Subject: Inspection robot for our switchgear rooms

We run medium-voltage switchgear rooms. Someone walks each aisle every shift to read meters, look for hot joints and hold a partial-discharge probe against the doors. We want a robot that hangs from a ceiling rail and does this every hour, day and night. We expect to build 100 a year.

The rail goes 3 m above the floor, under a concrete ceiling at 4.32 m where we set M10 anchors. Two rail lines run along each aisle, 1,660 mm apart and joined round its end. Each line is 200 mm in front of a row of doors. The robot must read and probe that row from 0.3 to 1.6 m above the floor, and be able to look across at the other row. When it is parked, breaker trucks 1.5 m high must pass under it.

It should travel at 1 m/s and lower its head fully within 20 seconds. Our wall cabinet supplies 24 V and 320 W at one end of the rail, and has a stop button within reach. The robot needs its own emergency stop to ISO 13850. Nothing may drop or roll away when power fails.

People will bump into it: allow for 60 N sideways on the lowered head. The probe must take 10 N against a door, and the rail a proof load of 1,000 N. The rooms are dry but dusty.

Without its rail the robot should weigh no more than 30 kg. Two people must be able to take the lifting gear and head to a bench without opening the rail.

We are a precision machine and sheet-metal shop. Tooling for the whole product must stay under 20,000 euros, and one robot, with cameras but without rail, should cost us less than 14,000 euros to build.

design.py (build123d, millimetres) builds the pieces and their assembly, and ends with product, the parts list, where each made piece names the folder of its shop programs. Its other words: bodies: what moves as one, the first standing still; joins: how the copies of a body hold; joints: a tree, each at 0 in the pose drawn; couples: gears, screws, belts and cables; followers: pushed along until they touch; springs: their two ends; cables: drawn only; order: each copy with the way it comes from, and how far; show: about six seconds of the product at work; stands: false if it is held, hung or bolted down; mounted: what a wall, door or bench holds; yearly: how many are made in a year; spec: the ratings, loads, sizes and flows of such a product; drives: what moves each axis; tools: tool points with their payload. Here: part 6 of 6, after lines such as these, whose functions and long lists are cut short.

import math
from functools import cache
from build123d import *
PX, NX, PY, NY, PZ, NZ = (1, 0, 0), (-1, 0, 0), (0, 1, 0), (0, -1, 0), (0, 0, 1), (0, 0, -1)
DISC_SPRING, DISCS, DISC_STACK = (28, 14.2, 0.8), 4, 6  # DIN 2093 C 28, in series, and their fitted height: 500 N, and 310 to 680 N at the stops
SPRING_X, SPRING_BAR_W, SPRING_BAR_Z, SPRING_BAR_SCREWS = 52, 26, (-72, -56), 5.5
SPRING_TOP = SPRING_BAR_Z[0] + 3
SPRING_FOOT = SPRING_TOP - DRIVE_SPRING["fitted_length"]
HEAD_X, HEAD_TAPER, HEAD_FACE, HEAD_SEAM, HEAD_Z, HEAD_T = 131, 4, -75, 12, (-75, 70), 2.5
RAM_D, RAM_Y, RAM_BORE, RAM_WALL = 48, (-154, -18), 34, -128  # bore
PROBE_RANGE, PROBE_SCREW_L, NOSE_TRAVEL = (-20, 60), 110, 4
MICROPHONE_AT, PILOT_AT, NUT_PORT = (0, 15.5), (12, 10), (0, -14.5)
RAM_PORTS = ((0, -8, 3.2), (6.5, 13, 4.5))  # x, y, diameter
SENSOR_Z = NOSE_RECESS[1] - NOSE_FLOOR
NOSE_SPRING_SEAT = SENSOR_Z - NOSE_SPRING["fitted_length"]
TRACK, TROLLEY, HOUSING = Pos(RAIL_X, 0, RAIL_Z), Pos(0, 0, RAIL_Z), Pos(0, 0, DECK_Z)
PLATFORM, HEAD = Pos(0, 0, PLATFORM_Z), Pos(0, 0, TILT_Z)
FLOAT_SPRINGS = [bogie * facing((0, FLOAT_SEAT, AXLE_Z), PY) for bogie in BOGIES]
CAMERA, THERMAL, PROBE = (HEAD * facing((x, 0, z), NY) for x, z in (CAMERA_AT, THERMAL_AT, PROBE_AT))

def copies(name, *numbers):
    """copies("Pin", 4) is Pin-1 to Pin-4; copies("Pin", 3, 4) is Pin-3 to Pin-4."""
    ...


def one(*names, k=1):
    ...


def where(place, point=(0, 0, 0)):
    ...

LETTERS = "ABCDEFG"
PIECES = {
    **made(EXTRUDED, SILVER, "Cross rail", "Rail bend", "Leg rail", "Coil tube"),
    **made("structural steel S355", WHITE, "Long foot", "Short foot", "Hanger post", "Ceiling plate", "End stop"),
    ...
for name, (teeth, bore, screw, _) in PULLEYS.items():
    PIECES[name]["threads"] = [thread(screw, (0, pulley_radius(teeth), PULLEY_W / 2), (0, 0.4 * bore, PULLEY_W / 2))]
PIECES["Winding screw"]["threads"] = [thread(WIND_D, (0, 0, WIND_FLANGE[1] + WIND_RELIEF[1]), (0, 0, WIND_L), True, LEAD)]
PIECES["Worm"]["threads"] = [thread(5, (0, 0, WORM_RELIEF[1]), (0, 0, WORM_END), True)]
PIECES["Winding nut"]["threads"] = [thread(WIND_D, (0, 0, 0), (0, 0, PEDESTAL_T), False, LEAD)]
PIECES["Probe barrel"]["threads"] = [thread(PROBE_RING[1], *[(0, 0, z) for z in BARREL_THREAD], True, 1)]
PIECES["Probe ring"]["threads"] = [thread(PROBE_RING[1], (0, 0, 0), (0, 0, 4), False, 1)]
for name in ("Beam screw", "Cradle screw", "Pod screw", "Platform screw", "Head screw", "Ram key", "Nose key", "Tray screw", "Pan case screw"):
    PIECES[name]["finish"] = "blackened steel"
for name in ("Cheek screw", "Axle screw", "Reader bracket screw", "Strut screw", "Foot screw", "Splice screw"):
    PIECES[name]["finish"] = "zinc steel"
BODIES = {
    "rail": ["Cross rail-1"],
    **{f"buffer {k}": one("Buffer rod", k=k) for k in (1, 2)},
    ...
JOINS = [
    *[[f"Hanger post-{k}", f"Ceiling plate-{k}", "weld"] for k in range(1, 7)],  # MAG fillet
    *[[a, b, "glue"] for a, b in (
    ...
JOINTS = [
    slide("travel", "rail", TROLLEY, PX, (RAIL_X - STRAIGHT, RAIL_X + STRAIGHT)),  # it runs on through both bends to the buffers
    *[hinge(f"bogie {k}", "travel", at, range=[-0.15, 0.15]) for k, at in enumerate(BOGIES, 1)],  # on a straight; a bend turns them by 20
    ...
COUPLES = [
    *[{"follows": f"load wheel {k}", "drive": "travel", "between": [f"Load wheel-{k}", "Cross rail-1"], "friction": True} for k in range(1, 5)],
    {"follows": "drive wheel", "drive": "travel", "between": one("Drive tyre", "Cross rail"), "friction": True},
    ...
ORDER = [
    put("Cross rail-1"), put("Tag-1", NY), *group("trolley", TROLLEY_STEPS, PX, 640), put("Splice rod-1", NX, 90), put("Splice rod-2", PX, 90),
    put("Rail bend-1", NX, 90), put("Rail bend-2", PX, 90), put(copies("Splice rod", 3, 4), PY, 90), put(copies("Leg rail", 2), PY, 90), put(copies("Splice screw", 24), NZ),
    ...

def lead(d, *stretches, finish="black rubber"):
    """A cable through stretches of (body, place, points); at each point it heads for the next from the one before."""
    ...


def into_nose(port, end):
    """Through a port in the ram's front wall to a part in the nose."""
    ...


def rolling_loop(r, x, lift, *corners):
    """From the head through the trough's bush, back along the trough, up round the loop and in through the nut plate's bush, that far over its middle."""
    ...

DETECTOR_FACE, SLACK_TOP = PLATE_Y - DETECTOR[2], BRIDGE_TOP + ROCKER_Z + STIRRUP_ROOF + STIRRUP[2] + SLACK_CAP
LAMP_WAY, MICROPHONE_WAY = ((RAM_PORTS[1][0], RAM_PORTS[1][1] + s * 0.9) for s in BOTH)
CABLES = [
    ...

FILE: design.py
    lead(1.2, *rolling_loop(5, -0.7, 1, (104, DETECTOR_FACE, -12), (104, -53, -12), (92, -53, -35.5)), ("probe", PROBE, [(-2, -13, 100), (-1, -9, 117)]), *into_nose(RAM_PORTS[0][:2], (0, -7))),
    lead(1.2, *rolling_loop(5, 0.7, 1, (110, DETECTOR_FACE, -18), (110, -49, -18), (98, -49, -35.5)), ("probe", PROBE, [(8, -10, 80), (12, 0, 98), (9, 10, 114)]),
         *into_nose(MICROPHONE_WAY, (MICROPHONE_AT[0] + 3, MICROPHONE_AT[1]))),
    *[lead(1.2, ("probe", PROBE, [(x / 8 + u, y / 8, -RAM_WALL), (x / 2 + u, y / 2, -RAM_WALL - 7)]), *into_nose((x + u, y), (PILOT_AT[0] + u, PILOT_AT[1])), finish=f"{colour} rubber")
      for x, y in [LAMP_WAY] for u, colour in ((-0.7, "red"), (0.7, "black"))],
]

product = {
    "name": "Ceiling-rail switchgear inspection robot",
    "yearly": 100,
    "pieces": PIECES, "bodies": BODIES, "joins": JOINS, "joints": JOINTS, "couples": COUPLES, "cables": CABLES, "order": ORDER,
    "followers": [
        {"joint": "cradle", "between": one("Drive tyre", "Cross rail"), "toward": -1},
        *[{"joint": f"roller carrier {k}", "between": [f"Guide roller outer-{leading}", "Cross rail-1", f"Rail bend-{k}"], "toward": -1} for k, leading in ((1, 7), (2, 16))],
        *[{"joint": f"sleeve {a}", "between": one(f"Collar {a}", f"Collar {b}", f"Sleeve {b}"), "toward": 1} for a, b in reversed(list(zip(LETTERS, LETTERS[1:])))],
    ],
    "springs": [
        {"copy": "Drive spring-1", "from": ["travel", where(TROLLEY, (SPRING_X, 0, SPRING_FOOT))], "to": ["cradle", where(TROLLEY, (SPRING_X, 0, SPRING_TOP))]},
        *[{"copy": f"Guide spring-{k}", "from": [f"roller carrier {k}", where(at)], "to": [f"bogie {k}", where(at, (0, 0, DISC_STACK))]} for k, at in enumerate(FLOAT_SPRINGS, 1)],
        {"copy": "Nose spring-1", "from": ["probe", where(PROBE, (0, 0, NOSE_SPRING_SEAT))], "to": ["nose", where(PROBE, (0, 0, SENSOR_Z))]},
    ],
    "drives": [
        {"joint": "travel", "by": one("Travel motor", "Travel motor shaft"), "rated": 85, "peak": 125, "speed": 1000, "brake": True},  # 0.32 N m x 9 on a 60 mm tyre, up to its grip
        {"joint": "winch", "by": one("Lift motor", "Lift motor shaft"), "rated": 12.7, "peak": 20, "speed": 180, "brake": True},  # 0.318 N m x 100 at 40 %; 0.11 m/s
        {"joint": "pan", "by": one("Stepper", "Stepper shaft"), "rated": 1.5, "peak": 2.8, "speed": 60},  # 0.16 N m x 50 at 35 %
        {"joint": "tilt", "by": one("Stepper", "Stepper shaft", k=2), "rated": 1.5, "peak": 2.8, "speed": 60},
        {"joint": "probe", "by": one("Probe motor", "Probe screw"), "rated": 25, "peak": 45, "speed": 20},
    ],
    "tools": [{"on": "Head shell-1", "at": where(HEAD, (0, HEAD_FACE / 2, 0)), "payload_kg": 1.5}],
    "show": [
        {"move": {"travel": -300}, "seconds": 0.9},
        {"move": {"winch": 1500, "pan": -50}, "seconds": 1.4},
        {"move": {"pan": 50, "tilt": 40}, "seconds": 1},
        {"move": {"pan": 0, "tilt": 0, "probe": PROBE_RANGE[1]}, "seconds": 0.8},
        {"light": True, "seconds": 0.3},
        {"move": {"winch": 0, "probe": 0}, "seconds": 1.2},
        {"move": {"travel": 300, "tilt": 30}, "seconds": 1.1},
    ],
    "stands": False,
    "mounted": copies("Ceiling plate", 6),
    "spec": {
        "grams": 75000,  # an estimate: 25 kg of robot, with 50 kg of rail and hangers
        "volts": 24, "watts": 320,
        "loads": [{"on": "Cross rail-1", "newtons": 1000, "way": list(NZ), "at": where(TRACK)}, {"on": "Probe nose-1", "newtons": 10, "way": list(PY)},
                  {"on": "Head shell-1", "newtons": 60, "way": list(PY)}],  # proof load of the rail; the probe on a door; a knock
    },
}
